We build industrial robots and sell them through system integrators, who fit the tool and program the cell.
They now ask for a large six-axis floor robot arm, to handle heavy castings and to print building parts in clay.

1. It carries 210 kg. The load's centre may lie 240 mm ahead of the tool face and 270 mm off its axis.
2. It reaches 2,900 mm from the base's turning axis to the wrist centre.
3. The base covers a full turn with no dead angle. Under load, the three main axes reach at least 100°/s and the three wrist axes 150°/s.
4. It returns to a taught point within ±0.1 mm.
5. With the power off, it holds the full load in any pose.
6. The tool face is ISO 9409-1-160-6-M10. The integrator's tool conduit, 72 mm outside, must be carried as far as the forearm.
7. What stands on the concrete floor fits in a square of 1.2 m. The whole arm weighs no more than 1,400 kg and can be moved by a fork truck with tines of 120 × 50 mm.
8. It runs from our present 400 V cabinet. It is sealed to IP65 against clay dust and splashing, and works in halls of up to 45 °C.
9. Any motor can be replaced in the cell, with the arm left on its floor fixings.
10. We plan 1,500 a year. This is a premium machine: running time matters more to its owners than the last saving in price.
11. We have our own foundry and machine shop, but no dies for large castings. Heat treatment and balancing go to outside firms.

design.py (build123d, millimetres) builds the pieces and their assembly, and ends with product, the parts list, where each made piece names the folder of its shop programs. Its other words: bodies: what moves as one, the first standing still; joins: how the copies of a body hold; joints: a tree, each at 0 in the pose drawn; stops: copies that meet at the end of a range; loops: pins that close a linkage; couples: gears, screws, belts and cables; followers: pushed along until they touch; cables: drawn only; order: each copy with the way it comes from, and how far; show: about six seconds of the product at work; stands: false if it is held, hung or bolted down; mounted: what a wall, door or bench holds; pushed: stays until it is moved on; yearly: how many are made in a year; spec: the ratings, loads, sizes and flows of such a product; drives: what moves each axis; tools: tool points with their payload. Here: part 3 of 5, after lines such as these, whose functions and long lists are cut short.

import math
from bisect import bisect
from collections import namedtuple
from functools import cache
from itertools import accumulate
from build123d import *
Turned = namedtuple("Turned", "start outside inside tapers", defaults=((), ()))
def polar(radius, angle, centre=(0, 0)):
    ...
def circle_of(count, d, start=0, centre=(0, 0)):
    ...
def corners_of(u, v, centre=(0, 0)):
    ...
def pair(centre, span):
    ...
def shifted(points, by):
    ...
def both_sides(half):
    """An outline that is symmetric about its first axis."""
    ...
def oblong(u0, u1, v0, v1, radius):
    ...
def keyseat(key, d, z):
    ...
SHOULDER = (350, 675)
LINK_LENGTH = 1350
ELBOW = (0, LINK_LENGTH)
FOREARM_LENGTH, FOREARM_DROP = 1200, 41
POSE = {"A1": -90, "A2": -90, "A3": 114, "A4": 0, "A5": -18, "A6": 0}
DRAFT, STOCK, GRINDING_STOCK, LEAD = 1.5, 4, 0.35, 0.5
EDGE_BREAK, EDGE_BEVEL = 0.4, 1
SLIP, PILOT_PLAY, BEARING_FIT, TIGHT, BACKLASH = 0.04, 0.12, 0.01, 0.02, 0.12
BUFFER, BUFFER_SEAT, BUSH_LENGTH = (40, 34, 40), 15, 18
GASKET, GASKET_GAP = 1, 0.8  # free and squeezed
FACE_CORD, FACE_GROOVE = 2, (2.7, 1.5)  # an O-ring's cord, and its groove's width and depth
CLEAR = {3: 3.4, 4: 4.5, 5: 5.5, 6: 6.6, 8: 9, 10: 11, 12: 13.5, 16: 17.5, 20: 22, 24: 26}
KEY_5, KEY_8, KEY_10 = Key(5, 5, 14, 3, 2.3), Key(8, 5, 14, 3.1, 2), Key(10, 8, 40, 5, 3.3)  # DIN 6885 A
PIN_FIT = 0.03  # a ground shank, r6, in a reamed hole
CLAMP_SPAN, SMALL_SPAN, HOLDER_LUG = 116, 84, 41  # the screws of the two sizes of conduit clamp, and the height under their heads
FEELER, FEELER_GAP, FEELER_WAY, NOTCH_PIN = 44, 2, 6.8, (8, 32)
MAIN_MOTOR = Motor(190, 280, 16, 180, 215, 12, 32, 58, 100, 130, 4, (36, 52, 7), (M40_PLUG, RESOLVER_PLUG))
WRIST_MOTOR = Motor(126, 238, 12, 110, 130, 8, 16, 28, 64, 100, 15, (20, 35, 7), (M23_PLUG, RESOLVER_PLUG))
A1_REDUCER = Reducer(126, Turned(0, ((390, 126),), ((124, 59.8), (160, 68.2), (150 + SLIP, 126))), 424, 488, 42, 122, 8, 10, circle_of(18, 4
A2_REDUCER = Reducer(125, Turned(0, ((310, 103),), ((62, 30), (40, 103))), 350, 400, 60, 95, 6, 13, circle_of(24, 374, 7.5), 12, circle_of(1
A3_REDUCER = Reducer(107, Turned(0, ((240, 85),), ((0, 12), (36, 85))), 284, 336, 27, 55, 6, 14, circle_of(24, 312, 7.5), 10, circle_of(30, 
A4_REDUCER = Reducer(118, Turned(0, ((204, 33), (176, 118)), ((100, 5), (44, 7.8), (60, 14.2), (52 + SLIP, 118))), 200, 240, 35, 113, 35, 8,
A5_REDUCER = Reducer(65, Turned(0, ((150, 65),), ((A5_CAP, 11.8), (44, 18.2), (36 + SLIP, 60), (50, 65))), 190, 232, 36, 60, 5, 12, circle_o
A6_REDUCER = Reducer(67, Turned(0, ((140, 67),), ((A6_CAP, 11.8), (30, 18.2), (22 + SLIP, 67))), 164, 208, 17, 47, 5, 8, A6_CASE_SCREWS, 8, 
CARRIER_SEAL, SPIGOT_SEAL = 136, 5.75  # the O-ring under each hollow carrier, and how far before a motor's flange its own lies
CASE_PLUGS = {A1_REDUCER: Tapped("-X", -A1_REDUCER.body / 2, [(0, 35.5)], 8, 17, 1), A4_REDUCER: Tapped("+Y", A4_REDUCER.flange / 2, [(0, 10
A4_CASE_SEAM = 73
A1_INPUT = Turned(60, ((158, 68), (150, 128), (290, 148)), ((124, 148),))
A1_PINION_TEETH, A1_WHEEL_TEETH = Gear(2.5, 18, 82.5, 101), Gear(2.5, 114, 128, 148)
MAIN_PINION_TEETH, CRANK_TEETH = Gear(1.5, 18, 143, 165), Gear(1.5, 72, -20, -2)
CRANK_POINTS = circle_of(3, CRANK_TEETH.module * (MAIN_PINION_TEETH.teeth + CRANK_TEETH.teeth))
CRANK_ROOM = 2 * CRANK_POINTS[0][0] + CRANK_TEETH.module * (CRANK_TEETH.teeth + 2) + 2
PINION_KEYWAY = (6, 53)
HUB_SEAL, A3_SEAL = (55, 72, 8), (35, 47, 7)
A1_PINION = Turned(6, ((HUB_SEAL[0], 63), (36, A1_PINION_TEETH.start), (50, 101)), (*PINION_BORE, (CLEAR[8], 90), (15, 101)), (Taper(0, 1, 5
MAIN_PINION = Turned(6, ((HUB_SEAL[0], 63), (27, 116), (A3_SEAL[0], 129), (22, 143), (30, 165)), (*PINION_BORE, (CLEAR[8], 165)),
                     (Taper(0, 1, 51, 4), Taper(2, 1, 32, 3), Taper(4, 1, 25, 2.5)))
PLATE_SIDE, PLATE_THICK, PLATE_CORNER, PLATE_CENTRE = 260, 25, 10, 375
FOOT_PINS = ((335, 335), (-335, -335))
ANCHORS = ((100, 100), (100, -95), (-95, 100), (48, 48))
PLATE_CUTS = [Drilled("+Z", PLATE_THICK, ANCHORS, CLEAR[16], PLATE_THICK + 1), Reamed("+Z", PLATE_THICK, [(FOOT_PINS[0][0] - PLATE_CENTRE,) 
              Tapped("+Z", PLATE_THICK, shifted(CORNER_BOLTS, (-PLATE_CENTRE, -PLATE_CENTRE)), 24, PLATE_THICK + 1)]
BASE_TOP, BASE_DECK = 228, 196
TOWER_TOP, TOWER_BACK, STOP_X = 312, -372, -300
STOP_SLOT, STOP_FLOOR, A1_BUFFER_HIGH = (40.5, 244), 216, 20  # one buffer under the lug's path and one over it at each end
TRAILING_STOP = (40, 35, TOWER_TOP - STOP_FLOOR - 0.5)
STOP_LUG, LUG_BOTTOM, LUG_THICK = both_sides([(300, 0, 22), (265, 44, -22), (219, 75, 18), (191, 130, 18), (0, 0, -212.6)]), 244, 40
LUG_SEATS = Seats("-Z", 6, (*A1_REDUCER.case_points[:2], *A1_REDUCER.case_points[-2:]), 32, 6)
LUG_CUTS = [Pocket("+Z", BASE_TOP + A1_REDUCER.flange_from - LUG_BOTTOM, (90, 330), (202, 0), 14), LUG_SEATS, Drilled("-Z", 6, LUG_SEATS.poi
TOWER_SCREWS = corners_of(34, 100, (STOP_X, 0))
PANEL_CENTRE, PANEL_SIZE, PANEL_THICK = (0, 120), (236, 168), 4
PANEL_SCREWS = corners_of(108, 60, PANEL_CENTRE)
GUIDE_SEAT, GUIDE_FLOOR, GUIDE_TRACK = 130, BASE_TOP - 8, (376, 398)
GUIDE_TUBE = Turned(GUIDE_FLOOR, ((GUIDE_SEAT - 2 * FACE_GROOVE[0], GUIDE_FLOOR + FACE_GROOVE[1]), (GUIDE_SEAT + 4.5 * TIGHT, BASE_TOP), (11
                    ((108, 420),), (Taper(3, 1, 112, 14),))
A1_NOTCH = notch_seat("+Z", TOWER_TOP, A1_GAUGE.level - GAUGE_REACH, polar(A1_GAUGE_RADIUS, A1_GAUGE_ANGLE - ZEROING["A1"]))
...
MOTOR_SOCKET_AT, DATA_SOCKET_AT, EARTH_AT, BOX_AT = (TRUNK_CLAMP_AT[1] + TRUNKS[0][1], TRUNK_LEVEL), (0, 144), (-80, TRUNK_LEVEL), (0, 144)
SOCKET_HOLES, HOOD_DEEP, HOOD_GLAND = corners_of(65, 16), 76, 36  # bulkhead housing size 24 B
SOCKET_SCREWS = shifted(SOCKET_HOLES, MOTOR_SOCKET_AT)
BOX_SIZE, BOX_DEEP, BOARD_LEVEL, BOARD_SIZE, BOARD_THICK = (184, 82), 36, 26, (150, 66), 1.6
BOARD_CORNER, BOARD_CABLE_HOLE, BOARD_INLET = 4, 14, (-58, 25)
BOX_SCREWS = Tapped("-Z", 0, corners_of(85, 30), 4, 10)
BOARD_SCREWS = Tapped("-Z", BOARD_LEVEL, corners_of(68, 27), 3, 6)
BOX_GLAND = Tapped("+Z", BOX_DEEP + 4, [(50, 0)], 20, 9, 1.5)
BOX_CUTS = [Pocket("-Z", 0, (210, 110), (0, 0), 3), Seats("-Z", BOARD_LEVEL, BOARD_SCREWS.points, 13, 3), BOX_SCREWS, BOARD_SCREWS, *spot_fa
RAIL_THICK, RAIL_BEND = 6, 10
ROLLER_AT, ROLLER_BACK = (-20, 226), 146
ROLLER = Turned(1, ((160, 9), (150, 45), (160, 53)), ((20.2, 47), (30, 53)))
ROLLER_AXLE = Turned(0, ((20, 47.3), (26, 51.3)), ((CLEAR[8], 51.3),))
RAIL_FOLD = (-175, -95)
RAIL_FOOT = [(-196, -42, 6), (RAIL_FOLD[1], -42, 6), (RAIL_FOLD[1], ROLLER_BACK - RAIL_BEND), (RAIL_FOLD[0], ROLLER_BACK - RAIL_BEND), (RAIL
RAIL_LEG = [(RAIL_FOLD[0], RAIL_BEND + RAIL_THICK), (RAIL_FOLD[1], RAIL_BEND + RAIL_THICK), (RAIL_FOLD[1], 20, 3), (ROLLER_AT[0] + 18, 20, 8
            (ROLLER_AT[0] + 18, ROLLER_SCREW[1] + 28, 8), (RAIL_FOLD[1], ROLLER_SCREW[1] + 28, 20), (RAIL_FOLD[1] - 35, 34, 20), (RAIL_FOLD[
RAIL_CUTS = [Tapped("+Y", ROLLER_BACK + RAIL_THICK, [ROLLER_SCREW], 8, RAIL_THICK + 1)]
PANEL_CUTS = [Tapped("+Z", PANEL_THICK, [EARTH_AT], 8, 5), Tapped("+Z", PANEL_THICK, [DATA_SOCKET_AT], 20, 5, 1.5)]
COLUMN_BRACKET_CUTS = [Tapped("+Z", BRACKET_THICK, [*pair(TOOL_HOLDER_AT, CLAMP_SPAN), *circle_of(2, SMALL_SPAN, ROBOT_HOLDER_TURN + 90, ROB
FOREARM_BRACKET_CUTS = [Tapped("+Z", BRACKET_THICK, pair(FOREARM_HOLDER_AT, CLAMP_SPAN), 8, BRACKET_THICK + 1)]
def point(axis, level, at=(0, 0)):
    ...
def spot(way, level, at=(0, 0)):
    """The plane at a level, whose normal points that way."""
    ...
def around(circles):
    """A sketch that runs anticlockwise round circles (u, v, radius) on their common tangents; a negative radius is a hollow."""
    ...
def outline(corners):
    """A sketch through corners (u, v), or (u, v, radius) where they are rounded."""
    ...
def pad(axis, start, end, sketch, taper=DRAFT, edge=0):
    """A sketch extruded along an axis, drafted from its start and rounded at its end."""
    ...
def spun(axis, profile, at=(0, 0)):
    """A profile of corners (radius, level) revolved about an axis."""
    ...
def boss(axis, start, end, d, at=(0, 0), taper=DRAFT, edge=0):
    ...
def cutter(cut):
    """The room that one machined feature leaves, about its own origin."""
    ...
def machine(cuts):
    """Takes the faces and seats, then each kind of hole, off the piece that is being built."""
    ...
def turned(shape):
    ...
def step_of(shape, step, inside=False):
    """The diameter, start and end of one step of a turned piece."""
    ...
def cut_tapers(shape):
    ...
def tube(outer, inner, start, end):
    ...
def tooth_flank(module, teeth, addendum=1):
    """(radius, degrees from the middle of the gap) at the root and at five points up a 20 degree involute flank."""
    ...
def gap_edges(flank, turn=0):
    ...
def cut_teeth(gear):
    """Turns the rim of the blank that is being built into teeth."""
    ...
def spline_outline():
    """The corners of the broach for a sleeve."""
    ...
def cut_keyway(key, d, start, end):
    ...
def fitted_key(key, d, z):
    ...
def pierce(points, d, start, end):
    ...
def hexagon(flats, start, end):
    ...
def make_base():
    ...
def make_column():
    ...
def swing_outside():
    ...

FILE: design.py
@cache
def swing_rooms():
    """The rooms of the spur gears and of the second mitre pair"""
    with BuildPart() as spur:
        add([boss("Y", COVER_FACE - 10, SWING_FLOOR, 112, at, edge=2) for at in ((0, 0), TRANSFER)])
        add([boss("Y", -90, -50, SUPPORT[1] - 10, taper=0), boss("Y", -90, -30, CARTRIDGE_BORE - 8, TRANSFER, 0)])
    with BuildPart() as mitre:
        add(pad("Y", -34, 28, both_sides([(TRANSFER[0] - 27, 0), (TRANSFER[0] - 27, 27, 26.5), (150, 27), (150, 0)]), 0))
        add(boss("X", SWING_FRONT + 10, 142, A6_REDUCER.body - 6, edge=3))
    return spur.part, mitre.part


def make_swing_housing():
    with BuildPart() as part:
        add(swing_outside())
        add(swing_rooms(), mode=Mode.SUBTRACT)
        machine([*SWING_CUTS, SWING_TOOLING, *SWING_PLUGS])
    return part.part


@cache
def cheek_outside():
    with BuildPart() as part:
        add(pad("Y", CHEEK_SEAT + 1, CHEEK_SEAT + CHEEK_THICK, around(CHEEK_SIDE), 3, 10))
        add(boss("Y", CHEEK_SEAT + 1, CHEEK_SEAT - 6, 172))
        add(pad("Y", CHEEK_SEAT + 1, CHEEK_SEAT + CHEEK_THICK, oblong(*CHEEK_FINGER, 8), 3, 3))
        add(pad("Y", CHEEK_SEAT + 1, CHEEK_SEAT - 3, oblong(121, 157, -CHEEK_PAD, CHEEK_PAD, 17)))
    return part.part


def make_swing_cheek():
    with BuildPart() as part:
        add(cheek_outside())
        machine([*CHEEK_CUTS, CHEEK_GAUGES, CHEEK_TOOLING])
    return part.part


@cache
def cover_outside():
    with BuildPart() as part:
        add(pad("Y", COVER_FACE + 2, COVER_FACE - COVER_THICK, around([(u, v, r - 1) for u, v, r in OVAL]), 3, 4))
        add([boss("Y", COVER_FACE + 3, COVER_FACE - 4, 104, at, 5, 2) for at in ((0, 0), TRANSFER)], mode=Mode.SUBTRACT)
    return part.part


def make_oval_cover():
    with BuildPart() as part:
        add(cover_outside())
        machine(COVER_CUTS)
    return part.part


@cache
def box_outside():
    w, h = BOX_SIZE[0] / 2, BOX_SIZE[1] / 2
    with BuildPart() as part:
        add(pad("Z", -2, BOX_DEEP, oblong(-w, w, -h, h, 8), 2, 4))
        add(pad("Z", -3, BOX_DEEP - 4, oblong(13 - w, w - 13, 4 - h, h - 4, 6), 2, 2), mode=Mode.SUBTRACT)
        add([boss("Z", BOX_DEEP - 2, BOARD_LEVEL - 2, 10, at, 3) for at in BOARD_SCREWS.points])
        add(boss("Z", BOX_DEEP - 1, BOX_GLAND.level + 2, 31, BOX_GLAND.points[0], 2))
    return part.part


def make_resolver_box():
    with BuildPart() as part:
        add(box_outside())
        machine(BOX_CUTS)
    return part.part


# ================================================================ plates and blocks
def make_floor_plate():
    half = PLATE_SIDE / 2
    with BuildPart() as part:
        extrude(outline(oblong(-half, half, -half, half, PLATE_CORNER)), PLATE_THICK)
        chamfer(part.faces().sort_by(Axis.Z)[-1].edges(), EDGE_BEVEL)
        machine(PLATE_CUTS)
    return part.part


def make_stop_lug():
    with BuildPart() as part:
        extrude(around(STOP_LUG), LUG_THICK)
        machine(LUG_CUTS)
    return part.part


def make_trailing_stop():
    with BuildPart() as part:
        Box(*TRAILING_STOP, align=(Align.CENTER, Align.CENTER, Align.MIN))
    return part.part


def make_tower_cover():
    with BuildPart() as part:
        extrude(outline(TOWER_COVER), TOWER_COVER_THICK)
        pierce(TOWER_SCREWS, CLEAR[8], 0, TOWER_COVER_THICK)
        pierce(A1_NOTCH.points, CLEAR[10], 0, TOWER_COVER_THICK)
    return part.part

def make_connector_panel():
    with BuildPart() as part:
        with BuildSketch():
            with Locations(PANEL_CENTRE):
                RectangleRounded(*PANEL_SIZE, 8)
            with Locations(MOTOR_SOCKET_AT):
                RectangleRounded(112, 36, 3, mode=Mode.SUBTRACT)
        extrude(amount=PANEL_THICK)
        pierce(PANEL_SCREWS, CLEAR[6], 0, PANEL_THICK)
        pierce([*SOCKET_SCREWS, *shifted(BOX_SCREWS.points, BOX_AT)], CLEAR[4], 0, PANEL_THICK)
        machine(PANEL_CUTS)
    return part.part


def make_column_bracket():
    with BuildPart() as part:
        extrude(around(COLUMN_BRACKET), BRACKET_THICK)
        pierce(BRACKET_SCREWS, CLEAR[10], 0, BRACKET_THICK)
        machine(COLUMN_BRACKET_CUTS)
    return part.part


def make_trunk_bracket():
    with BuildPart() as part:
        extrude(around([(*at, 14) for at in (TRUNK_PAD.points[1], *TRUNK_BRACKET_CUTS[0].points)]), BRACKET_THICK)
        pierce(TRUNK_PAD.points, CLEAR[8], 0, BRACKET_THICK)
        machine(TRUNK_BRACKET_CUTS)
    return part.part


def make_forearm_bracket():
    with BuildPart() as part:
        extrude(around(FOREARM_BRACKET), BRACKET_THICK)
        pierce(HOLDER_PAD.points, CLEAR[8], 0, BRACKET_THICK)
        machine(FOREARM_BRACKET_CUTS)
    return part.part


def make_rod_keeper():
    with BuildPart() as part:
        extrude(around(ROD_KEEPER), KEEPER_THICK)
        pierce([(u, 0) for u in KEEPER_HOLES], CLEAR[8], 0, KEEPER_THICK)
    return part.part


def make_pivot_keeper():
    with BuildPart() as part:
        with BuildSketch():
            Circle(PIVOT_KEEPER / 2)
        extrude(amount=KEEPER_THICK)
        pierce(PIN_SCREWS, CLEAR[8], 0, KEEPER_THICK)
    return part.part


def make_roller_bracket():
    """A strip on the forearm's rear pad, with a leg folded up behind the roller"""
    fold, high = ROLLER_BACK - RAIL_BEND, RAIL_BEND + RAIL_THICK
    with BuildPart() as part:
        extrude(outline(RAIL_FOOT), RAIL_THICK)
        with BuildSketch(Plane.YZ.offset(RAIL_FOLD[0])):
            with Locations((fold, high)):
                Circle(high)
                Circle(RAIL_BEND, mode=Mode.SUBTRACT)
                Rectangle(high, high, align=(Align.MIN, Align.MAX), mode=Mode.INTERSECT)
        extrude(amount=RAIL_FOLD[1] - RAIL_FOLD[0])
        add(pad("Y", ROLLER_BACK, ROLLER_BACK + RAIL_THICK, RAIL_LEG, 0))
        pierce(REAR_PAD.points, CLEAR[10], 0, RAIL_THICK)
        machine(RAIL_CUTS)
    return part.part


def make_cover_gasket():
    with BuildPart() as part:
        extrude(around([(u, v, r - 1) for u, v, r in OVAL]), GASKET)
        add([boss("Z", 0, GASKET, 108, at, 0) for at in ((0, 0), TRANSFER)], mode=Mode.SUBTRACT)
        pierce(COVER_SCREWS.points, CLEAR[6], 0, GASKET)
    return part.part


def hatch_plate(thick, opening=0):
    with BuildPart() as part:
        add(tube(HATCH_SIZE, opening, 0, thick))
        pierce(shifted(HATCH_SCREWS.points, [-v for v in HATCH_AT]), CLEAR[6], 0, thick)
    return part.part


def make_hatch_cover():
    return hatch_plate(HATCH_THICK)


def make_hatch_gasket():
    return hatch_plate(GASKET, HATCH_OPENING + 4)


def make_box_gasket():
    with BuildPart() as part:
        with BuildSketch():
            RectangleRounded(*BOX_SIZE, 8)
            RectangleRounded(BOX_SIZE[0] - 26, BOX_SIZE[1] - 8, 6, mode=Mode.SUBTRACT)
        extrude(amount=GASKET)
        pierce(BOX_SCREWS.points, CLEAR[4], 0, GASKET)
    return part.part


def make_resolver_board():
    with BuildPart() as part:
        with BuildSketch():
            RectangleRounded(*BOARD_SIZE, BOARD_CORNER)
        extrude(amount=BOARD_THICK)
        pierce(BOARD_SCREWS.points, 3.2, 0, BOARD_THICK)
        pierce(BOX_GLAND.points, BOARD_CABLE_HOLE, 0, BOARD_THICK)
    return part.part


def buffer_block(high):
    w, h, _ = BUFFER
    return pad("Z", 0, high, oblong(-w / 2, w / 2, -h / 2, h / 2, 11), 1, 2)


def make_a1_buffer():
    with BuildPart() as part:
        add(buffer_block(A1_BUFFER_HIGH))
    return part.part


def make_arm_buffer():
    with BuildPart() as part:
        add(buffer_block(BUFFER[2]))
        add([boss("Z", BUFFER[2], BUFFER_SEAT, 17, taper=1), boss("Z", BUFFER_SEAT, 0, 12.6, taper=1)], mode=Mode.SUBTRACT)
    return part.part


# ================================================================ counterbalance
def make_rear_eye():
    with BuildPart() as part:
        extrude(around(REAR_EYE), EYE_THICK)
        for z, side in ((0, 1), (EYE_THICK, -1)):
            add(pad("Y", -EYE_RADIUS, EYE_RADIUS, [(REAR_TANG, z), (REAR_TANG - TANG_BEVEL * math.tan(math.radians(TANG_ANGLE)), z), (REAR_TANG, z + side * TANG_BEVEL)], 0), mode=Mode.SUBTRACT)
        machine(EYE_CUTS + REAR_GREASE)
    return part.part


def make_rod_eye():
    with BuildPart() as part:
        extrude(around(ROD_EYE), EYE_THICK)
        machine(ROD_EYE_CUTS + ROD_GREASE)
    return part.part


def make_manifold():
    with BuildPart() as part:
        Box(MANIFOLD_SIDE, MANIFOLD_SIDE, MANIFOLD_HIGH, align=(Align.CENTER, Align.CENTER, Align.MIN))
        machine(MANIFOLD_CUTS)
    return part.part


def make_cylinder_bottom():
    with BuildPart() as part:
        add(turned(CYLINDER_BOTTOM))
        cut_tapers(CYLINDER_BOTTOM)
    return part.part


def make_cylinder_barrel():
    with BuildPart() as part:
        add(turned(BARREL))
        cut_tapers(BARREL)
        machine([BARREL_VENT])
    return part.part


def make_cylinder_head():
    with BuildPart() as part:
        add(turned(CYLINDER_HEAD))
        machine(HEAD_CUTS)
    return part.part


def make_lock_ring():
    with BuildPart() as part:
        add(turned(LOCK_RING))
        machine(LOCK_RING_CUTS)
    return part.part


def make_eye_bush():
    with BuildPart() as part:
        add(turned(EYE_BUSH))
        cut_tapers(EYE_BUSH)
    return part.part


def make_piston():
    with BuildPart() as part:
        add(turned(PISTON))
    return part.part


def make_piston_rod():
    with BuildPart() as part:
        add(turned(PISTON_ROD))
        cut_tapers(PISTON_ROD)
    return part.part


def make_pivot_pin():
    with BuildPart() as part:
        add(turned(PIVOT_PIN))
        machine(PIVOT_PIN_CUTS)
    return part.part


def make_rod_pin():
    with BuildPart() as part:
        add(turned(ROD_PIN_SHAPE))
        cut_tapers(ROD_PIN_SHAPE)
        machine(ROD_PIN_CUTS)
    return part.part


# ================================================================ gears and shafts
def make_a1_pinion():
    with BuildPart() as part:
        add(turned(A1_PINION))
        cut_keyway(KEY_10, MAIN_MOTOR.shaft, *PINION_KEYWAY)
        cut_teeth(A1_PINION_TEETH)
        cut_tapers(A1_PINION)
    return part.part


def make_main_pinion():
    with BuildPart() as part:
        add(turned(MAIN_PINION))
        cut_keyway(KEY_10, MAIN_MOTOR.shaft, *PINION_KEYWAY)
        cut_teeth(MAIN_PINION_TEETH)
        cut_tapers(MAIN_PINION)
    return part.part


def make_a4_pinion():
    with BuildPart() as part:
        add(turned(A4_PINION))
        cut_teeth(PINION_SPLINE)
        cut_teeth(A4_PINION_TEETH)
        cut_tapers(A4_PINION)
    return part.part


def make_a5_pinion():
    with BuildPart() as part:
        add(turned(A5_PINION))
        cut_teeth(PINION_SPLINE)
        cut_teeth(A5_PINION_TEETH)
        cut_tapers(A5_PINION)
    return part.part


def make_a4_wheel():
    with BuildPart() as part:
        add(turned(A4_WHEEL))
        cut_keyway(KEY_8, 48, A4_WHEEL.start, A4_WHEEL_TEETH.end)
        cut_teeth(A4_WHEEL_TEETH)
    return part.part


def make_a5_wheel():
    with BuildPart() as part:
        add(turned(A5_WHEEL))
        cut_keyway(KEY_8, 30, A5_WHEEL.start, A5_WHEEL_TEETH.end)
        cut_teeth(A5_WHEEL_TEETH)
    return part.part


def make_transfer_gear():
    with BuildPart() as part:
        add(turned(TRANSFER_GEAR))
        cut_keyway(KEY_5, 17, TRANSFER_GEAR.start, TRANSFER_TEETH.end)
        cut_teeth(TRANSFER_TEETH)
    return part.part


def make_a5_tube():
    with BuildPart() as part:
        add(turned(A5_TUBE))
        machine(A5_TUBE_CUTS)
    return part.part


def make_a6_shaft():
    with BuildPart() as part:
        add(turned(A6_SHAFT))
        machine(A6_SHAFT_CUTS)
        cut_teeth(A6_SPLINE)
        cut_tapers(A6_SHAFT)
    return part.part


def make_cross_shaft():
    with BuildPart() as part:
        add(turned(CROSS_SHAFT))
        cut_tapers(CROSS_SHAFT)
        machine(CROSS_SHAFT_CUTS)
    return part.part


def splined_hub(shape, step):
    _, start, end = step_of(shape, step, True)
    with BuildPart() as part:
        add(turned(shape))
        add(pad("Z", start, end, spline_outline(), 0), mode=Mode.SUBTRACT)
    return part.part


def make_coupling_sleeve():
    return splined_hub(SLEEVE, SLEEVE_SPLINE)


def make_motor_sleeve():
    return splined_hub(MOTOR_SLEEVE, SLEEVE_SPLINE)


def make_shaft_neck():
    with BuildPart() as part:
        add(turned(SHAFT_NECK))
    return part.part


def make_connecting_shaft():
    with BuildPart() as part:
        add(tube(SHAFT_TUBE[0], SHAFT_TUBE[0] - 2 * SHAFT_TUBE[1], 0, SHAFT_TUBE[2]))
        machine(SHAFT_VENTS)
    return part.part


def make_trunnion():
    with BuildPart() as part:
        add(turned(TRUNNION))
        cut_tapers(TRUNNION)
        machine(TRUNNION_CUTS)
    return part.part


def make_bearing_cartridge():
    with BuildPart() as part:
        add(turned(CARTRIDGE))
        machine(CARTRIDGE_CUTS)
    return part.part


def make_tool_flange():
    with BuildPart() as part:
        add(turned(TOOL_FLANGE))
        machine([*FLANGE_CUTS, A6_NOTCH])
    return part.part


def make_guide_tube():
    with BuildPart() as part:
        add(turned(GUIDE_TUBE))
        cut_tapers(GUIDE_TUBE)
    return part.part


def make_hose_roller():
    with BuildPart() as part:
        add(turned(ROLLER))
    return part.part


def make_roller_axle():
    with BuildPart() as part:
        add(turned(ROLLER_AXLE))
    return part.part


# ================================================================ bought parts
HEADS = {3: (5.5, 2.5), 4: (7, 3), 5: (8.5, 4), 6: (10, 5), 8: (13, 6), 10: (16, 8), 12: (18, 10), 16: (24, 14)}  # ISO 4762: head, key


@cache
def make_screw(d, length):
    head, key = HEADS[d]
    with BuildPart() as part:
        add(spun("Z", [(0, -length), (d / 2 - 0.4, -length), (d / 2, 0.4 - length), (d / 2, 0), (head / 2, 0), (head / 2, 0.9 * d), (head / 2 - 0.1 * d, d), (0, d)]))
        add(hexagon(key, 0.45 * d, d), mode=Mode.SUBTRACT)
    return part.part


@cache
def make_foot_bolt():
    with BuildPart() as part:
        add([tube(24, 0, -55, 0), hexagon(36, 0, 15)])
    return part.part


@cache
def make_anchor():
    """Stud, washer and nut; what is bonded into the floor is left off"""
    with BuildPart() as part:
        add([turned(Turned(-PLATE_THICK, ((16, 30),))), tube(30, 0, 0, 3), hexagon(24, 3, 16)])
    return part.part


@cache
def make_nut(d=10, flats=16, high=8.4):
    with BuildPart() as part:
        add(hexagon(flats, 0, high))
        pierce([(0, 0)], d, 0, high)
    return part.part


@cache
def make_stud(d=10, length=70):
    return spun("Z", [(0, -length), (d / 2 - 0.6, -length), (d / 2, 0.6 - length), (d / 2, 0), (0, 0)])


@cache
def make_ring(outer, inner, length):
    """Washers, pins and plain sealing rings."""
    return turned(Turned(0, ((outer, length),))) if not inner else tube(outer, inner, 0, length)


@cache
def make_buffer_bush():
    """Takes the screw's clamp past the buffer"""
    return turned(Turned(0, ((12, BUFFER_SEAT), (16, BUSH_LENGTH)), ((8.4, BUSH_LENGTH),)))


def make_locating_pin(d, shank, head, play, diamond=False):
    """A round shank that is pressed in, and a head with play; a diamond head bears only along x"""
    with BuildPart() as part:
        add(turned(Turned(-shank, ((d + PIN_FIT, 0), (d - play, head)))))
        if diamond:
            flank = [(-0.6, 0.1), (0, 0.4), (0.6, 0.1), (0.6, 0.6), (-0.6, 0.6)]
            add([pad("Z", 0, head, [(u * d, side * v * d) for u, v in flank], 0) for side in (-1, 1)], mode=Mode.SUBTRACT)
    return part.part


@cache
def make_notch_pin():
    """The notch runs along x."""
    d, length = NOTCH_PIN
    with BuildPart() as part:
        add(spun("Z", [(0, 0), (d / 2 - LEAD, 0), ((d + PIN_FIT) / 2, 2 * LEAD), ((d + PIN_FIT) / 2, length), (0, length)]))
        add(pad("X", -d, d, [(0, length - 2), (3, length + 1), (-3, length + 1)], 0), mode=Mode.SUBTRACT)
    return part.part


def make_gauge_cartridge():
    """With its feeler drawn back by its spring."""
    with BuildPart() as part:
        add(make_screwed_fitting(8, 10, 14, 14))
        add(spun("Z", [(0, -FEELER), (1.5, 2.5 - FEELER), (1.5, 6 - FEELER), (3, 6 - FEELER), (3, 0), (0, 0)]))
    return part.part


@cache
def make_taper_plug():
    with BuildPart() as part:
        add(tube(10, 0, -9, -1))
        add(hexagon(5, -5, -1), mode=Mode.SUBTRACT)
    return part.part


@cache
def make_cup_plug():
    d, high = SLEEVE_PLUG
    return turned(Turned(0, ((d + 5 * TIGHT, high),), ((0, 1), (d - 2, high))))


@cache
def make_key(key):
    return cutter(keyseat(key, 0, 0))


@cache
def make_o_ring(bore, cord):
    with BuildPart() as part:
        Torus((bore + cord) / 2, cord / 2)
    return part.part


@cache
def make_lip_seal(bore, outer, width):
    a, b = bore / 2, outer / 2
    return spun("Z", [(a + 0.8, 0), (b, 0), (b, width), (b - 1.5, width), (b - 1.5, 1.8), (a + 2.5, 1.8), (a + 2.5, width - 1), (a, width - 1), (a, width - 3)])


@cache
def make_u_ring(bore, outer, width):
    """Open toward +z; the lips are drawn as moulded, into the faces that they press on."""
    a, b, lip = bore / 2, outer / 2, (outer - bore) / 6
    return spun("Z", [(a + 0.1, 0), (b - 0.1, 0), (b + 0.3, width), (b - lip, width), ((a + b) / 2, width / 2), (a + lip, width), (a - 0.3, width)])


@cache
def make_split_ring(outer, inner, length, gap):
    """Back-up rings and the circlips of bores."""
    with BuildPart() as part:
        add(tube(outer, inner, 0, length))
        add(pad("Z", 0, length, oblong(0, outer, -gap / 2, gap / 2, 0), 0), mode=Mode.SUBTRACT)
    return part.part


def make_bore_clip(bore):
    d, thick = BORE_CLIPS[bore]
    return make_split_ring(d, round(0.9 * bore), thick, round(bore / 4))


@cache
def make_circlip():
    with BuildPart() as part:
        add(tube(20.8, 16.2, 0, 1))
        add(pad("Z", 0, 1, oblong(0, 12, -1.5, 1.5, 0), 0), mode=Mode.SUBTRACT)
    return part.part


def ball_track(bore, outer, width, play=0):
    """The ring that a bearing's balls or barrel rollers sweep."""
    with BuildPart() as part:
        with Locations((0, 0, width / 2)):
            Torus((bore + outer) / 4, 0.135 * (outer - bore) + play)
    return part.part


@cache
def make_inner_ring(bore, outer, width):
    with BuildPart() as part:
        add(tube(bore + 0.32 * (outer - bore), bore, 0, width))
        if (bore, outer, width) != PINION_NEEDLES:
            add(ball_track(bore, outer, width, SLIP), mode=Mode.SUBTRACT)
    return part.part


@cache
def make_outer_ring(bore, outer, width, flange=0):
    """With the rolling elements and their shields."""
    race, shoulder = bore + 0.32 * (outer - bore) + SLIP, outer - 0.3 * (outer - bore)
    with BuildPart() as part:
        add([tube(outer, shoulder, 0, width), tube(shoulder, race, 0.3, width - 0.3)])
        if (bore, outer, width) != PINION_NEEDLES:
            add(ball_track(bore, outer, width))
        if flange:
            add(tube(flange, outer, 0, 1.5))
    return part.part


@cache
def make_mitre_gear(teeth, face, bore, hub, front, back, bearing=None):
    """About its cone's apex."""
    cone, key = MITRE_MODULE * teeth / math.sqrt(2), KEY_5 if bore < 20 else KEY_8

    def at(along, height):
        return ((along + height * along / cone) / math.sqrt(2), (along - height * along / cone) / math.sqrt(2))

    toe, heel = at(cone - face, -2 * MITRE_MODULE), at(cone, -2.4 * MITRE_MODULE)
    heel_plane = Plane((0, 0, cone * math.sqrt(2)), x_dir=(1, 0, -1), z_dir=(1, 0, 1))
    flank = tooth_flank(MITRE_MODULE, teeth * math.sqrt(2), 1.2)
    gap = heel_plane * Wire([*gap_edges(flank), Edge.make_line(*[polar(flank[-1][0], side * flank[-1][1]) for side in (-1, 1)])])
    cut = Solid.make_loft([gap.scale(f, about=(0, 0, 0)) for f in (1.02, 0.98 - face / cone)], ruled=True)
    with BuildPart() as part:
        add(spun("Z", [(bore / 2, front), (toe[0] - 1, front), toe, at(cone - face, MITRE_MODULE), at(cone, MITRE_MODULE), heel, (hub / 2, heel[1] + 2),
                       (hub / 2, back - 1), (bore / 2 + 2.6, back - 1), (bore / 2 + 2.6, back), (bore / 2, back)]))
        add([Rot(0, 0, 360 * (k + 0.5) / teeth) * cut for k in range(teeth)], mode=Mode.SUBTRACT, clean=False)
        cut_keyway(key, bore, front - 2, back)
        if bearing:
            pierce([(0, 0)], bearing[1] - BEARING_FIT, front - 2, front + bearing[2])
    return part.part


def socket_places(motor):
    """Power and resolver sockets."""
    return [spot("+Y", motor.side / 2, (plug.place, 60 - motor.length)).location for plug in motor.plugs]


def motor_levels(motor):
    """Where stack, rear bearing, brake and resolver begin, behind the flange."""
    return -34, -44 - motor.stack, -62 - motor.stack, 42 - motor.length


@cache
def make_motor_housing(motor):
    half, notch, room = motor.side / 2, motor.circle / math.sqrt(8) - motor.screw - 1, motor.rotor + 36
    stack, bearing, brake, _ = motor_levels(motor)
    quarter = [(half, -notch, 3), (half, notch, 3), (notch, notch, motor.screw)]
    section = [(*polar(math.hypot(u, v), math.degrees(math.atan2(v, u)) + turn), r) for turn in (0, 90, 180, 270) for u, v, r in quarter]
    with BuildPart() as part:
        with BuildSketch():
            Rectangle(motor.side, motor.side)
            Circle(motor.circle / 2 + motor.screw + 5, mode=Mode.INTERSECT)
        extrude(amount=-motor.flange)
        seams = (-motor.flange + 1, -30, 20 + bearing, 58 - motor.length, 12 - motor.length)
        add([pad("Z", a - 1, b, section, 0) for a, b in zip(seams, seams[1:])])
        add([tube(room + 6, 0, 14 - motor.length, 0), tube(motor.spigot - PILOT_PLAY, 0, 0, 3.5)])
        add(pad("Z", 14 - motor.length, -motor.length, oblong(-notch - 3, notch + 3, -notch - 3, notch + 3, 24), 0, 2))
        add([tube(room, 0, bearing, stack + 10), tube(room, 0, 18 - motor.length, bearing - 14), tube(2 * motor.shaft + 10, 0, brake, -10),
             tube(motor.shaft + 5, 0, -10, 4), tube(motor.seal[1], 0, 3 - motor.seal[2], 4)], mode=Mode.SUBTRACT)
        add([Pos(at) * recess for at in corners_of(notch - 8, notch - 8)
             for recess in (tube(9, 7, -motor.length, 3 - motor.length), hexagon(3, -motor.length, 2 - motor.length))], mode=Mode.SUBTRACT)
        pierce(circle_of(4, motor.circle, 45), CLEAR[motor.screw], -motor.flange, 0)
    return part.part


@cache
def make_motor_stator(motor):
    stack = motor_levels(motor)[0]
    with BuildPart() as part:
        add([tube(motor.rotor + 36, motor.rotor + 1.4, stack - motor.stack, stack), tube(motor.rotor + 28, motor.rotor + 6, stack - motor.stack - 8, stack + 8)])
    return part.part


@cache
def make_motor_rotor(motor):
    stack, _, brake, resolver = motor_levels(motor)
    end = motor.shaft - TIGHT if motor is MAIN_MOTOR else SPLINE.module * (SPLINE.teeth - 2.5)
    with BuildPart() as part:
        add(turned(Turned(resolver - 20, ((motor.shaft + 4, stack - motor.stack), (motor.rotor, stack), (motor.shaft + 4, motor.shoulder), (end, motor.shaft_length)))))
        add(tube(motor.rotor + 10, 0, brake - 10, brake - 6))
        if motor is MAIN_MOTOR:
            add(fitted_key(KEY_10, motor.shaft, (motor.shoulder + motor.shaft_length) / 2))
            pierce([(0, 0)], 8, motor.shaft_length - 20, motor.shaft_length)
        else:
            cut_teeth(MOTOR_SPLINE)
    return part.part


@cache
def make_motor_brake(motor):
    brake = motor_levels(motor)[2]
    with BuildPart() as part:
        add(tube(motor.rotor + 36, motor.shaft + 8, brake - 30, brake))
        add(tube(motor.rotor + 14, 0, brake - 10.2, brake - 5.8), mode=Mode.SUBTRACT)
    return part.part


@cache
def make_motor_resolver(motor):
    resolver = motor_levels(motor)[3]
    with BuildPart() as part:
        add([tube(motor.rotor + 36, 52, resolver - 3, resolver), tube(52, motor.shaft + 5, resolver - 18, resolver)])
    return part.part


def motor_bearings(motor):
    return [Pos(0, 0, z) * make_ring(2 * motor.shaft + 10, motor.shaft + 4 + SLIP, 14) for z in (-24, motor_levels(motor)[1] - 14)]


@cache
def make_motor_case(motor):
    """The housing with its two keyed sockets, which differ in size."""
    with BuildPart() as part:
        add(make_motor_housing(motor))
        add([place * socket_stub(plug, -3) for place, plug in zip(socket_places(motor), motor.plugs)])
    return part.part


def motor_shaft_seal(motor):
    return Pos(0, 0, 3 - motor.seal[2]) * make_lip_seal(*motor.seal)


def socket_stub(plug, start):
    return pad("Z", start, 9, around([(0, 0, plug.socket / 2), (plug.socket / 2 - 1, 0, 2)]), 0)


@cache
def make_motor_plug(plug, way):
    r = plug.d / 2 - 2.5
    with BuildPart() as part:
        add([boss("Z", 0, plug.d, plug.d, taper=0, edge=5), spun("Y", [(0, 0), (r, 0), (r, way * (plug.tail - 10)), (r - 3, way * plug.tail), (0, way * plug.tail)], (0, plug.d / 2))])
        add(socket_stub(plug, 0), mode=Mode.SUBTRACT)
    return part.part


def reducer_races(reducer):
    """The bore, width and two levels of a reducer's main bearings."""
    d, end = reducer.carrier.outside[-1]
    width = 1.5 * reducer.race
    return d, width, (reducer.case_from + 8, end - width)


def face_groove(bore, level):
    return tube(bore + 2 * FACE_GROOVE[0], bore, level - FACE_GROOVE[1], level + FACE_GROOVE[1])


def case_seal(reducer):
    return Pos(0, 0, reducer.flange_to - FACE_GROOVE[1] / 2) * make_o_ring(reducer.body + 2, FACE_CORD)

def make_reducer_case(reducer):
    d, width, (first, second) = reducer_races(reducer)
    outside = ((reducer.body, reducer.flange_from), (reducer.flange, reducer.flange_to), (reducer.body - PILOT_PLAY, reducer.length))
    inside = ((d + 2 * reducer.race, first + width), (d + 2, second), (d + 2 * reducer.race, reducer.length))
    if reducer in (A2_REDUCER, A3_REDUCER):
        inside = (*inside[:2], (inside[2][0], second + width + 1), (CRANK_ROOM, reducer.length))
    with BuildPart() as part:
        add(turned(Turned(reducer.case_from, outside[reducer.case_from == reducer.flange_from:], inside)))
        pierce(reducer.case_points, CLEAR[reducer.case_screw], reducer.flange_from, reducer.flange_to)
        if reducer is A1_REDUCER:
            scallop = pad("Z", reducer.flange_from, reducer.flange_from + 36, oblong(220, 270, -21, 21, 12), 0, 4)
            add([Rot(0, 0, 20 * k) * scallop for k in range(18)], mode=Mode.SUBTRACT)
        if reducer is A4_REDUCER:
            pierce(TIE_SCREWS, CLEAR[8], reducer.flange_from, reducer.flange_to)
            pierce(TIE_SCREWS, 14, reducer.flange_from, reducer.flange_from + 12)
            machine([A4_NOTCH])
            add(tube(reducer.flange + 2, reducer.flange - 2, A4_CASE_SEAM - 0.5, A4_CASE_SEAM + 0.5), mode=Mode.SUBTRACT)
        else:
            add(face_groove(reducer.body + 2, reducer.flange_to), mode=Mode.SUBTRACT)
        if reducer is A5_REDUCER:
            machine([A5_NOTCH])
        if reducer in CASE_PLUGS:
            machine([CASE_PLUGS[reducer]])
    return part.part


def make_reducer_carrier(reducer):
    with BuildPart() as part:
        add(turned(reducer.carrier._replace(outside=((reducer.carrier.outside[0][0] - PILOT_PLAY, 5.5), *reducer.carrier.outside))))
        pierce(reducer.carrier_points, reducer.carrier_screw, 0, 2 * reducer.carrier_screw + 6)
        if reducer in (A2_REDUCER, A3_REDUCER):
            pierce(CRANK_POINTS, 30 + SLIP, reducer.length - 92, reducer.length)
        if reducer in (A1_REDUCER, A2_REDUCER, A4_REDUCER):
            add(face_groove(CARRIER_SEAL, 0), mode=Mode.SUBTRACT)
    return part.part


def main_bearings(reducer):
    d, width, levels = reducer_races(reducer)
    return [Pos(0, 0, z) * make_ring(d + 2 * reducer.race, d + SLIP, width) for z in levels]


def output_seal(reducer):
    """The lip is drawn as moulded, smaller than the carrier that it presses on."""
    d = reducer_races(reducer)[0]
    return Pos(0, 0, reducer.case_from + 1) * make_lip_seal(d - reducer.race / 4, d + 2 * reducer.race, 7)


def make_reducer_input(shape, key=None, key_at=0):
    with BuildPart() as part:
        add(turned(shape))
        if key:
            add(fitted_key(key, shape.outside[-1][0], key_at))
        else:
            cut_teeth(A1_WHEEL_TEETH)
    return part.part


def make_planet_ring():
    with BuildPart() as part:
        add(turned(PLANET_RING))
        pierce(PLANET_SCREWS.points, CLEAR[PLANET_SCREWS.d], PLANET_RING.start, PLANET_SEAT)
    return part.part


@cache
def make_crankshaft():
    with BuildPart() as part:
        add(turned(Turned(-90, ((30, CRANK_TEETH.start), (CRANK_TEETH.module * (CRANK_TEETH.teeth + 2), CRANK_TEETH.end)))))
        cut_teeth(CRANK_TEETH)
    return part.part


@cache
def make_accumulator():
    with BuildPart() as part:
        add(spun("Z", [(0, 18), (34, 18, 30), (66, 52, 56), (66, 142, 56), (34, 176, 30), (0, 176)]))
        add([tube(16, 0, -11, 0), hexagon(36, 0, 20), boss("Z", 174, 188, 32, edge=3)])
        with Locations(spot("+X", 0, (-26, 183))):  # the strap of the gas valve's cap
            Torus(13, 1.5)
        add([spun("Z", [(0, 30), (28, 30, 22), (54, 58, 44), (54, 136, 44), (28, 164, 22), (0, 164)]), tube(8, 0, -11, 32)], mode=Mode.SUBTRACT)
    return part.part


def make_pressure_gauge():
    with BuildPart() as part:
        add([tube(12, 0, -10, 0), hexagon(17, 0, 14), spun("Z", [(0, 14), (31.5, 14, 4), (31.5, 36), (34, 36), (34, 42, 2), (27.5, 42), (27.5, 40), (29, 40), (29, 38), (0, 38)])])
        add(boss("Y", 30, 39, 12, (0, 26), edge=2))
    return part.part


def make_gauge_dial():
    with BuildPart() as part:
        add(tube(58, 0, 38, 40))
        tick = pad("Z", 39.6, 40, oblong(21, 27, -0.5, 0.5, 0), 0)
        add([Rot(0, 0, -45 + 22.5 * k) * tick for k in range(13)], mode=Mode.SUBTRACT)
        add(pad("Z", 40, 41, around([(0, 0, 2.5), (*polar(22, 146), 0.5)]), 0))
    return part.part


@cache
def make_screwed_fitting(thread, reach, flats, high, bore=0):
    """Plugs, valves, glands and gauge cartridges: a thread, a hexagon and a round cap."""
    with BuildPart() as part:
        add([tube(thread, 0, -reach, 0), hexagon(flats, 0, 5), boss("Z", 0, high, flats - 2, taper=0, edge=1)])
        if bore:
            pierce([(0, 0)], bore, -reach, high)
    return part.part


def make_gland(cable):
    """As it is drawn shut on its cable."""
    return make_screwed_fitting(20, 9, 22, 22, cable)


def make_gaiter():
    """Its nose is a collar through which the rod slides"""
    outside = [(34, 440), (34, 457), *[(r, 462 + 5 * k) for k, r in enumerate((42, 34) * 4)]]
    return spun("Z", [*outside, (34, 510), (18.5, 510), (18.5, 499), (31, 499), *[(r - 3, z) for r, z in reversed(outside)]])


@cache
def make_conduit_holder(d, span):
    """Saddle and cap round a conduit that runs along x."""
    centre = d / 2 + 10
    with BuildPart() as part:
        add(pad("Z", 0, HOLDER_LUG, around([(0, -span / 2, 14), (0, span / 2, 14)]), 0, 2))
        add(spun("X", oblong(d / 4, centre - 1, -20, 20, 3), (0, centre)))
        add(boss("X", -25, 25, d, (0, centre), 0), mode=Mode.SUBTRACT)
        pierce(pair((0, 0), span), CLEAR[8], 0, HOLDER_LUG)
        for side in (1, -1):  # the seam between saddle and cap
            add(pad("Z", centre - 1, centre, oblong(side * 19, side * 21, -span, span, 0), 0), mode=Mode.SUBTRACT)
    return part.part


def make_trunk_clamp():
    """Two jaws round both trunks, which run along x."""
    with BuildPart() as part:
        add(pad("Z", 0, HOLDER_LUG, oblong(-15, 15, -54, 54, 6), 0, 2))
        add([boss("X", -15, 15, d, (-y, HOLDER_LUG / 2), 0) for d, y in TRUNKS], mode=Mode.SUBTRACT)
        pierce(pair((0, 0), SMALL_SPAN), CLEAR[8], 0, HOLDER_LUG)
    return part.part


def make_cable_eye():
    with BuildPart() as part:
        add([tube(6, 0, -11, 0), boss("Z", 0, 4, 13, edge=1)])
        with Locations(spot("+Y", 0, (0, 13))):
            Torus(9, 2.5)
    return part.part


def make_junction():
    """A box with a foot, a lid on four captive screws, and a gland for each cable; its terminals are left out"""
    lid = (JUNCTION_FORE - 54, (JUNCTION_NEAR + JUNCTION_FAR) / 2)
    with BuildPart() as part:
        add(pad("Z", JUNCTION_FLOOR, JUNCTION_TOP, oblong(JUNCTION_AFT, JUNCTION_FORE, JUNCTION_NEAR, JUNCTION_FAR, 3), 0))
        add(pad("Z", JUNCTION_FLOOR, JUNCTION_FOOT, oblong(JUNCTION_FORE - 10, JUNCTION_FORE + 24, JUNCTION_NEAR + 26, JUNCTION_FAR - 26, 6), 0))
        add(pad("Z", JUNCTION_TOP, JUNCTION_TOP + 6, [(*at, 6) for at in corners_of(52, 78, lid)], 0, 2))
        add([boss("Z", JUNCTION_TOP, JUNCTION_TOP + 9, 9, at, 0, 1) for at in corners_of(43, 69, lid)])
        pierce(JUNCTION_SCREWS, CLEAR[8], JUNCTION_FLOOR, JUNCTION_FOOT)
        for way, level, at, d in (*TRUNK_GLANDS, *LEAD_GLANDS, TOOL_GLAND, HARNESS_GLAND):
            add(spot(way, level, at) * make_screwed_fitting(d + GLAND_WALL, 4, d + 2 * GLAND_WALL, GLAND_HIGH, d))
    return part.part


def make_motor_socket():
    """Nine contacts for the main motors, nine for the wrist motors and twelve for the brakes."""
    with BuildPart() as part:
        add([pad("Z", 0, 4, oblong(-70, 70, -21.5, 21.5, 4), 0), pad("Z", 0, 28, oblong(-60, 60, -21, 21, 5), 0), pad("Z", 0, -24, oblong(-55, 55, -17, 17, 4), 0)])
        add(pad("Z", 28, 12, [(-56, -17, 3), (56, -17, 3), (56, 17, 3), (-48, 17), (-56, 9)], 0), mode=Mode.SUBTRACT)
        for d, x, pitch, columns in ((6, -30, 14, 3), (4, 8, 10, 3), (1.6, 39, 6, 4)):
            with Locations((x, 0)), GridLocations(pitch, 10, columns, 3):
                add(tube(d, 0, 12, 24))
        pierce(SOCKET_HOLES, CLEAR[4], 0, 4)
    return part.part


def make_socket_hood():
    """Shuts in the socket's wiring side, and grips the power trunk in its gland"""
    with BuildPart() as part:
        add([pad("Z", 0, 10, oblong(-70, 70, -21.5, 21.5, 4), 0), pad("Z", 0, HOOD_DEEP, oblong(-60, 60, -21.5, 21.5, 5), 0, 3)])
        add([hexagon(42, HOOD_DEEP, HOOD_DEEP + 8), boss("Z", HOOD_DEEP, HOOD_DEEP + HOOD_GLAND, 41, taper=0, edge=3)])
        add(pad("Z", 0, HOOD_DEEP - 4, oblong(-57, 57, -18.5, 18.5, 3), 0), mode=Mode.SUBTRACT)
        pierce([(0, 0)], TRUNKS[0][0], 0, HOOD_DEEP + HOOD_GLAND)
        pierce(SOCKET_HOLES, 4, 0, 10)
    return part.part


# ================================================================ places
COLUMN = Pos(0, 0, PLATE_THICK)
BASE = COLUMN * Rot(0, 0, POSE["A1"])
LINK = COLUMN * Pos(point("Y", 0, SHOULDER)) * Rot(0, POSE["A2"] + 90, 0)
FOREARM = LINK * Pos(0, 0, LINK_LENGTH) * Rot(0, POSE["A3"] - 90, 0)
WRIST = FOREARM * Pos(FOREARM_LENGTH, 0, -FOREARM_DROP)
NECK = WRIST * Rot(POSE["A4"], 0, 0)
SWING = NECK * Rot(0, POSE["A5"], 0)
FLANGE = SWING * Rot(POSE["A6"], 0, 0)
BALANCE = COLUMN * Pos(point("Y", BALANCE_PLANE, PIVOT)) * Rot(0, -ROD_SLOPE, 0)


def put(frame, way, level=0, at=(0, 0), turn=0):
    return frame * spot(way, level, at).location * Rot(0, 0, turn)


def placed(frame, holes, piece, above=0):
    """A copy in each hole, so far above the holes' face."""
    return [put(frame, holes.way, holes.level, at) * Pos(0, 0, above) * piece for at in holes.points]


def notch_pin(frame, seat):
    """On the floor of its hole, with the notch pointing at the axis."""
    u, v = seat.points[0]
    radial = spot(seat.way, 0).to_local_coords(point(seat.way[1], 0, (u, v)))
    return put(frame, seat.way, seat.level, (u, v), math.degrees(math.atan2(radial.Y, radial.X))) * Pos(0, 0, -seat.depth) * make_notch_pin()


def in_groove(shape, step, way="+Z", inside=True):
    """Against one flank of a groove of the counterbalance, looking across it."""
    return put(CYLINDER, way, step_of(shape, step, inside)[1 + (way == "-Z")])


def screws(frame, way, level, points, d, length):
    return [put(frame, way, level, at) * make_screw(d, length) for at in points]


def meshed(place, teeth, mate, mate_teeth):
    """A gear's place, turned about its axis until its teeth lie in the gaps of its mate."""
    contact = (place.position + mate.position) / 2 + place.z_axis.direction + mate.z_axis.direction
    phases, runs = [], []
    for frame, count in ((place, teeth), (mate, mate_teeth)):
        local = Plane(frame).to_local_coords(contact)
        phases.append(math.atan2(local.Y, local.X) * count / math.tau)
        runs.append(frame.z_axis.direction.cross(contact - frame.position))
    return place * Rot(0, 0, (phases[0] - math.copysign(1, runs[0].dot(runs[1])) * phases[1] - 0.5) % 1 * 360 / teeth)


PLATES = [BASE * Rot(0, 0, 90 * k) * Pos(PLATE_CENTRE, PLATE_CENTRE, -PLATE_THICK) for k in range(4)]
PANEL = put(BASE, "+X", TOWER_BACK - PANEL_THICK)
BOX = put(BASE, "+X", TOWER_BACK + GASKET_GAP, BOX_AT)
COVER = SWING * Pos(0, -GASKET_GAP, 0)
A1_CARRIER, A1_CASE = put(BASE, "+Z", BASE_TOP), put(COLUMN, "+Z", BASE_TOP)
A2_CARRIER, A2_CASE = put(COLUMN, "-Y", CHEEK_FACE, SHOULDER), put(LINK, "-Y", CHEEK_FACE)
A3_CARRIER, A3_CASE = put(LINK, "+Y", LINK_HEAD_FACE, ELBOW), put(FOREARM, "+Y", LINK_HEAD_FACE)
A4_CARRIER, A4_CASE = put(NECK, "-X", NECK_FOOT), put(WRIST, "-X", NECK_FOOT)
A5_CARRIER, A5_CASE = put(SWING, "-Y", CHEEK_SEAT), put(NECK, "-Y", CHEEK_SEAT)
A6_CARRIER, A6_CASE = put(FLANGE, "-X", A6_FACE), put(SWING, "-X", A6_FACE)
MAIN_MOTORS = [put(COLUMN, "-Z", A1_MOTOR_FACE, A1_MOTOR_AT, 90), put(COLUMN, "-Y", A2_MOTOR_FACE, SHOULDER, 90), put(FOREARM, "-Y", A3_MOTOR_FACE, turn=-90)]
WRIST_MOTORS = [*[put(FOREARM, "+X", FOREARM_BACK, at, -90) for at in REAR_MOTORS], put(WRIST, "+X", GEAR_CASE_BACK, turn=-90)]
A1_GEAR = A1_CASE
MAIN_ROTORS = [meshed(MAIN_MOTORS[0], A1_PINION_TEETH.teeth, A1_GEAR, A1_WHEEL_TEETH.teeth), *MAIN_MOTORS[1:]]
PINION_SEATS = [put(rotor, "+Z", z) for rotor, z in zip(MAIN_ROTORS, (A1_PINION.inside[2][1], MAIN_PINION_TEETH.end, MAIN_PINION_TEETH.end))]
A2_CRANKS, A3_CRANKS = ([meshed(carrier * Pos(*at, reducer.length), CRANK_TEETH.teeth, rotor, MAIN_PINION_TEETH.teeth) for at in CRANK_POINTS]
                        for carrier, reducer, rotor in ((A2_CARRIER, A2_REDUCER, MAIN_ROTORS[1]), (A3_CARRIER, A3_REDUCER, MAIN_ROTORS[2])))
CENTRE_LINE, CENTRE_MITRES = put(WRIST, "+X"), put(WRIST, "-X")
PINIONS = [meshed(put(WRIST, "+X", 0, at), PINION_COUNT, CENTRE_LINE, WHEEL_COUNT) for at in PINION_POINTS]
WRIST_ROTORS = [*[place * Pos(0, 0, FOREARM_BACK - FOREARM_LENGTH) for place in PINIONS], CENTRE_LINE * Pos(0, 0, GEAR_CASE_BACK)]
MOTOR_SLEEVES, SLEEVES = [put(place, "+Z", SLEEVE_GAP) for place in WRIST_ROTORS[:2]], [put(place, "-Z", PINION_SHOULDER - SHAFT_FLOAT) for place in PINIONS]
A5_MITRE = meshed(put(NECK, "+Y"), LARGE_MITRE[0], CENTRE_MITRES, LARGE_MITRE[0])
FIRST_CROSS = meshed(put(NECK, "-Y"), SMALL_MITRE[0], CENTRE_MITRES, SMALL_MITRE[0])
CROSS_SHAFTS = [FIRST_CROSS, meshed(put(SWING, "-Y", 0, TRANSFER), TRANSFER_TEETH.teeth, FIRST_CROSS, TRANSFER_TEETH.teeth)]
A6_MITRE = meshed(put(SWING, "+X", TRANSFER[0]), SMALL_MITRE[0], CROSS_SHAFTS[1], SMALL_MITRE[0])
CYLINDER = put(BALANCE, "+X")
MANIFOLDS = [BALANCE * Rot(turn, 0, 0) * Pos(PORT_X, 0, PORT_FLAT) for turn in (0, 180)]
GAUGE = put(MANIFOLDS[0], "-Y", -MANIFOLD_SIDE / 2, (0, GAUGE_PORT))
EYES = [put(BALANCE, "-Y", EYE_THICK / 2, (x, 0)) for x in (0, ROD_LENGTH)]
PINS = [put(COLUMN, "-Y", 0, PIVOT, 80), put(LINK, "-Y", 0, ROD_PIN, KEEPER_ANGLE)]
TOOL_HOLDERS = [put(COLUMN, "+Z", BRACKET_PAD + BRACKET_THICK, TOOL_HOLDER_AT), *[put(LINK, "-Y", y, (0, z), 90) for z, y in CLAMP_PADS],
                put(FOREARM, "-Y", HOLDER_PAD.level - BRACKET_THICK, FOREARM_HOLDER_AT)]
ROBOT_HOLDERS = [put(COLUMN, "+Z", BRACKET_PAD + BRACKET_THICK, ROBOT_HOLDER_AT, ROBOT_HOLDER_TURN), put(LINK, "-Y", FOOT_HOLDER_POSTS.level, FOOT_HOLDER_AT, FOOT_HOLDER_TURN),
                 put(FOREARM, "+Z", HARNESS_PAD.level, HARNESS_END_AT, HARNESS_END_TURN)]
PLUG_TAILS, PLUG_SIZES = (-1,) * 10 + (1, 1), MAIN_MOTOR.plugs * 3 + WRIST_MOTOR.plugs * 3
PLUGS = [motor * socket for motors, size in ((MAIN_MOTORS, MAIN_MOTOR), (WRIST_MOTORS, WRIST_MOTOR)) for motor in motors for socket in socket_places(size)]
ROLLER_PLACE = put(FOREARM, "-Y", ROLLER_BACK, ROLLER_AT)
TUBE_REAR, TUBE_FRONT = (30, 42, 7), (30, 47, 9)
MITRE_PLACES, SPUR_PLACES = ([put(place, "+Z", z) for place in CROSS_SHAFTS] for z in (SMALL_MITRE[5], CROSS_COLLAR[1]))
NESTED_PLACES = [CENTRE_LINE * Pos(0, 0, z) for z in (A5_WHEEL.start, A6_SHAFT.outside[3][1])]
TUBE_REAR_PLACE, TUBE_FRONT_PLACE = put(CENTRE_LINE, "-Z", A5_TUBE.outside[0][1]), put(CENTRE_LINE, "+Z", A5_TUBE.outside[2][1])
EYE_SEATS = [put(eye, "+Z", EYE_SHOULDER) for eye in EYES]
TRUNK_HOLDER = put(COLUMN, "+Y", TRUNK_PAD.level + BRACKET_THICK, TRUNK_HOLDER_AT, TRUNK_HOLDER_TURN)
HATCH = put(FOREARM, "+Y", HATCH_SCREWS.level + GASKET_GAP, HATCH_AT)

if __name__ == "__main__":
    floor_plate, a1_buffer, buffer, manifold, main_pinion = make_floor_plate(), make_a1_buffer(), make_arm_buffer(), make_manifold(), make_main_pinion()
    sleeve, motor_sleeve, connecting_shaft, shaft_neck = make_coupling_sleeve(), make_motor_sleeve(), make_connecting_shaft(), make_shaft_neck()
    cross_shaft, transfer_gear, eye_bush = make_cross_shaft(), make_transfer_gear(), make_eye_bush()
    oil_plug, cartridge = make_screwed_fitting(18, 12, 22, 6), make_gauge_cartridge()
    assembly = Compound(children=[
        *[place * floor_plate for place in PLATES],  # Floor plate
        *[place * Pos(*at, PLATE_THICK) * make_anchor() for place in PLATES for at in ANCHORS],  # Floor anchor
        put(BASE, "+Z", 0, FOOT_PINS[0]) * make_locating_pin(20, 24, 26, SLIP),  # Locating pin-1
        put(BASE, "+Z", 0, FOOT_PINS[1], 135) * make_locating_pin(20, 24, 26, SLIP, True),  # Foot diamond pin-1
        BASE * make_base(),  # Base-1
        *placed(BASE, FOOT_SEATS, make_ring(44, 25, 4)),  # Foot washer
        *placed(BASE, FOOT_SEATS, make_foot_bolt(), 4),  # Foot bolt
        BASE * make_guide_tube(),  # Guide tube-1
        put(BASE, "+Z", GUIDE_FLOOR + FACE_GROOVE[1] / 2) * make_o_ring(GUIDE_SEAT - 5, FACE_CORD),  # Guide foot seal-1
        put(BASE, "+Z", STOP_FLOOR, (STOP_X, 0)) * make_trailing_stop(),  # Trailing stop-1
        *[put(BASE, way, z, at) * a1_buffer for way, z in (("+Z", STOP_FLOOR), ("-Z", TOWER_TOP)) for at in pair((STOP_X, 0), STOP_SLOT[1] - BUFFER[1])],  # A1 buffer
        put(BASE, "+Z", TOWER_TOP) * make_tower_cover(),  # Tower cover-1
        *screws(BASE, "+Z", TOWER_TOP + TOWER_COVER_THICK, TOWER_SCREWS, 8, 16),  # Tower screw
        PANEL * make_connector_panel(),  # Connector panel-1
        *screws(PANEL, "-Z", 0, PANEL_SCREWS, 6, 16),  # Panel screw
        put(PANEL, "-Z", 0, MOTOR_SOCKET_AT) * make_motor_socket(),  # Motor cable socket-1
        put(PANEL, "+Z", PANEL_THICK, MOTOR_SOCKET_AT) * make_socket_hood(),  # Socket hood-1
        *screws(PANEL, "-Z", -4, SOCKET_SCREWS, 4, 16),  # Socket screw
        put(PANEL, "-Z", 0, DATA_SOCKET_AT) * make_screwed_fitting(20, 6, 26, 22, 13),  # Data cable socket-1
        put(PANEL, "-Z", -15, EARTH_AT) * make_stud(8, 30),  # Earth stud-1
        *[put(PANEL, way, z, EARTH_AT) * make_nut(8, 13, 6.8) for way, z in (("-Z", 0), ("+Z", PANEL_THICK))],  # Earth nut
        BOX * make_resolver_box(),  # Resolver box-1
        put(BOX, "+Z", -(GASKET + GASKET_GAP) / 2) * make_box_gasket(),  # Box gasket-1
        *screws(BOX, "-Z", -PANEL_THICK - GASKET_GAP, BOX_SCREWS.points, 4, 12),  # Box screw
        put(BOX, "-Z", BOARD_LEVEL) * make_resolver_board(),  # Resolver board-1
        *placed(BOX, BOARD_SCREWS, make_screw(3, 6), BOARD_THICK),  # Board screw
        *placed(BOX, BOX_GLAND, make_gland(12)),  # Trunk gland
        put(BASE, "-Z", TRUNK_POSTS.level, TRUNK_CLAMP_AT) * make_trunk_clamp(),  # Trunk clamp-1

        A1_CARRIER * make_reducer_carrier(A1_REDUCER),  # A1 reducer carrier-1
        A1_CASE * make_reducer_case(A1_REDUCER),  # A1 reducer case-1
        *[A1_CASE * bearing for bearing in main_bearings(A1_REDUCER)],  # A1 main bearing
        A1_CASE * output_seal(A1_REDUCER),  # A1 output seal-1
        A1_CASE * case_seal(A1_REDUCER),  # A1 case seal-1
        *[put(place, "+Z", FACE_GROOVE[1] / 2) * make_o_ring(CARRIER_SEAL, FACE_CORD) for place in (A1_CARRIER, A2_CARRIER, A4_CARRIER)],  # Carrier seal
        *[plug for place, hole in zip((A1_CASE, A4_CASE), CASE_PLUGS.values()) for plug in placed(place, hole, make_screwed_fitting(8, 8, 11, 6))],  # Case plug
        A1_GEAR * make_reducer_input(A1_INPUT),  # A1 reducer input-1
        *placed(BASE, BASE_SEATS, make_screw(16, 65)),  # A1 carrier screw
        *screws(A1_CASE, "-Z", A1_REDUCER.flange_from, A1_REDUCER.case_points[2:-2], 16, 100),  # A1 case screw
        put(COLUMN, "+Z", LUG_BOTTOM) * make_stop_lug(),  # Stop lug-1
        *placed(put(COLUMN, "+Z", LUG_BOTTOM), LUG_SEATS, make_screw(16, 120)),  # Lug screw
        COLUMN * make_column(),  # Column-1
        put(COLUMN, "-Z", 396) * make_lip_seal(120, 150, 12),  # Guide tube seal-1
        MAIN_ROTORS[0] * make_a1_pinion(),  # A1 pinion-1
        *[seat * make_ring(12, 8.2, 1) for seat in PINION_SEATS],  # Pinion sealing ring
        *screws(PINION_SEATS[0], "+Z", 1, [(0, 0)], 8, 45),  # A1 pinion screw
        *[put(motor, "+Z", 20) * make_lip_seal(*HUB_SEAL) for motor in MAIN_MOTORS[:2]],  # Pinion hub seal

        *[place * make_motor_case(MAIN_MOTOR) for place in MAIN_MOTORS],  # Main motor housing
        *[place * make_motor_stator(MAIN_MOTOR) for place in MAIN_MOTORS],  # Main motor stator
        *[place * make_motor_rotor(MAIN_MOTOR) for place in MAIN_ROTORS],  # Main motor rotor
        *[place * make_motor_brake(MAIN_MOTOR) for place in MAIN_MOTORS],  # Main motor brake
        *[place * make_motor_resolver(MAIN_MOTOR) for place in MAIN_MOTORS],  # Main motor resolver
        *[place * bearing for place in MAIN_MOTORS for bearing in motor_bearings(MAIN_MOTOR)],  # Main motor bearing
        *[place * motor_shaft_seal(MAIN_MOTOR) for place in MAIN_MOTORS],  # Main motor shaft seal
        *[s for place in MAIN_MOTORS for s in screws(place, "-Z", -MAIN_MOTOR.flange, circle_of(4, MAIN_MOTOR.circle, 45), 12, 35)],  # Main motor screw
        *[put(place, "+Z", SPIGOT_SEAL) * make_o_ring(169, 5.3) for place in MAIN_MOTORS],  # Main motor seal
        *[place * main_pinion for place in MAIN_ROTORS[1:]],  # Main pinion
        *[put(seat, "+Z", 1) * make_screw(8, 120) for seat in PINION_SEATS[1:]],  # Main pinion screw

        A2_CARRIER * make_reducer_carrier(A2_REDUCER),  # A2 reducer carrier-1
        A2_CASE * make_reducer_case(A2_REDUCER),  # A2 reducer case-1
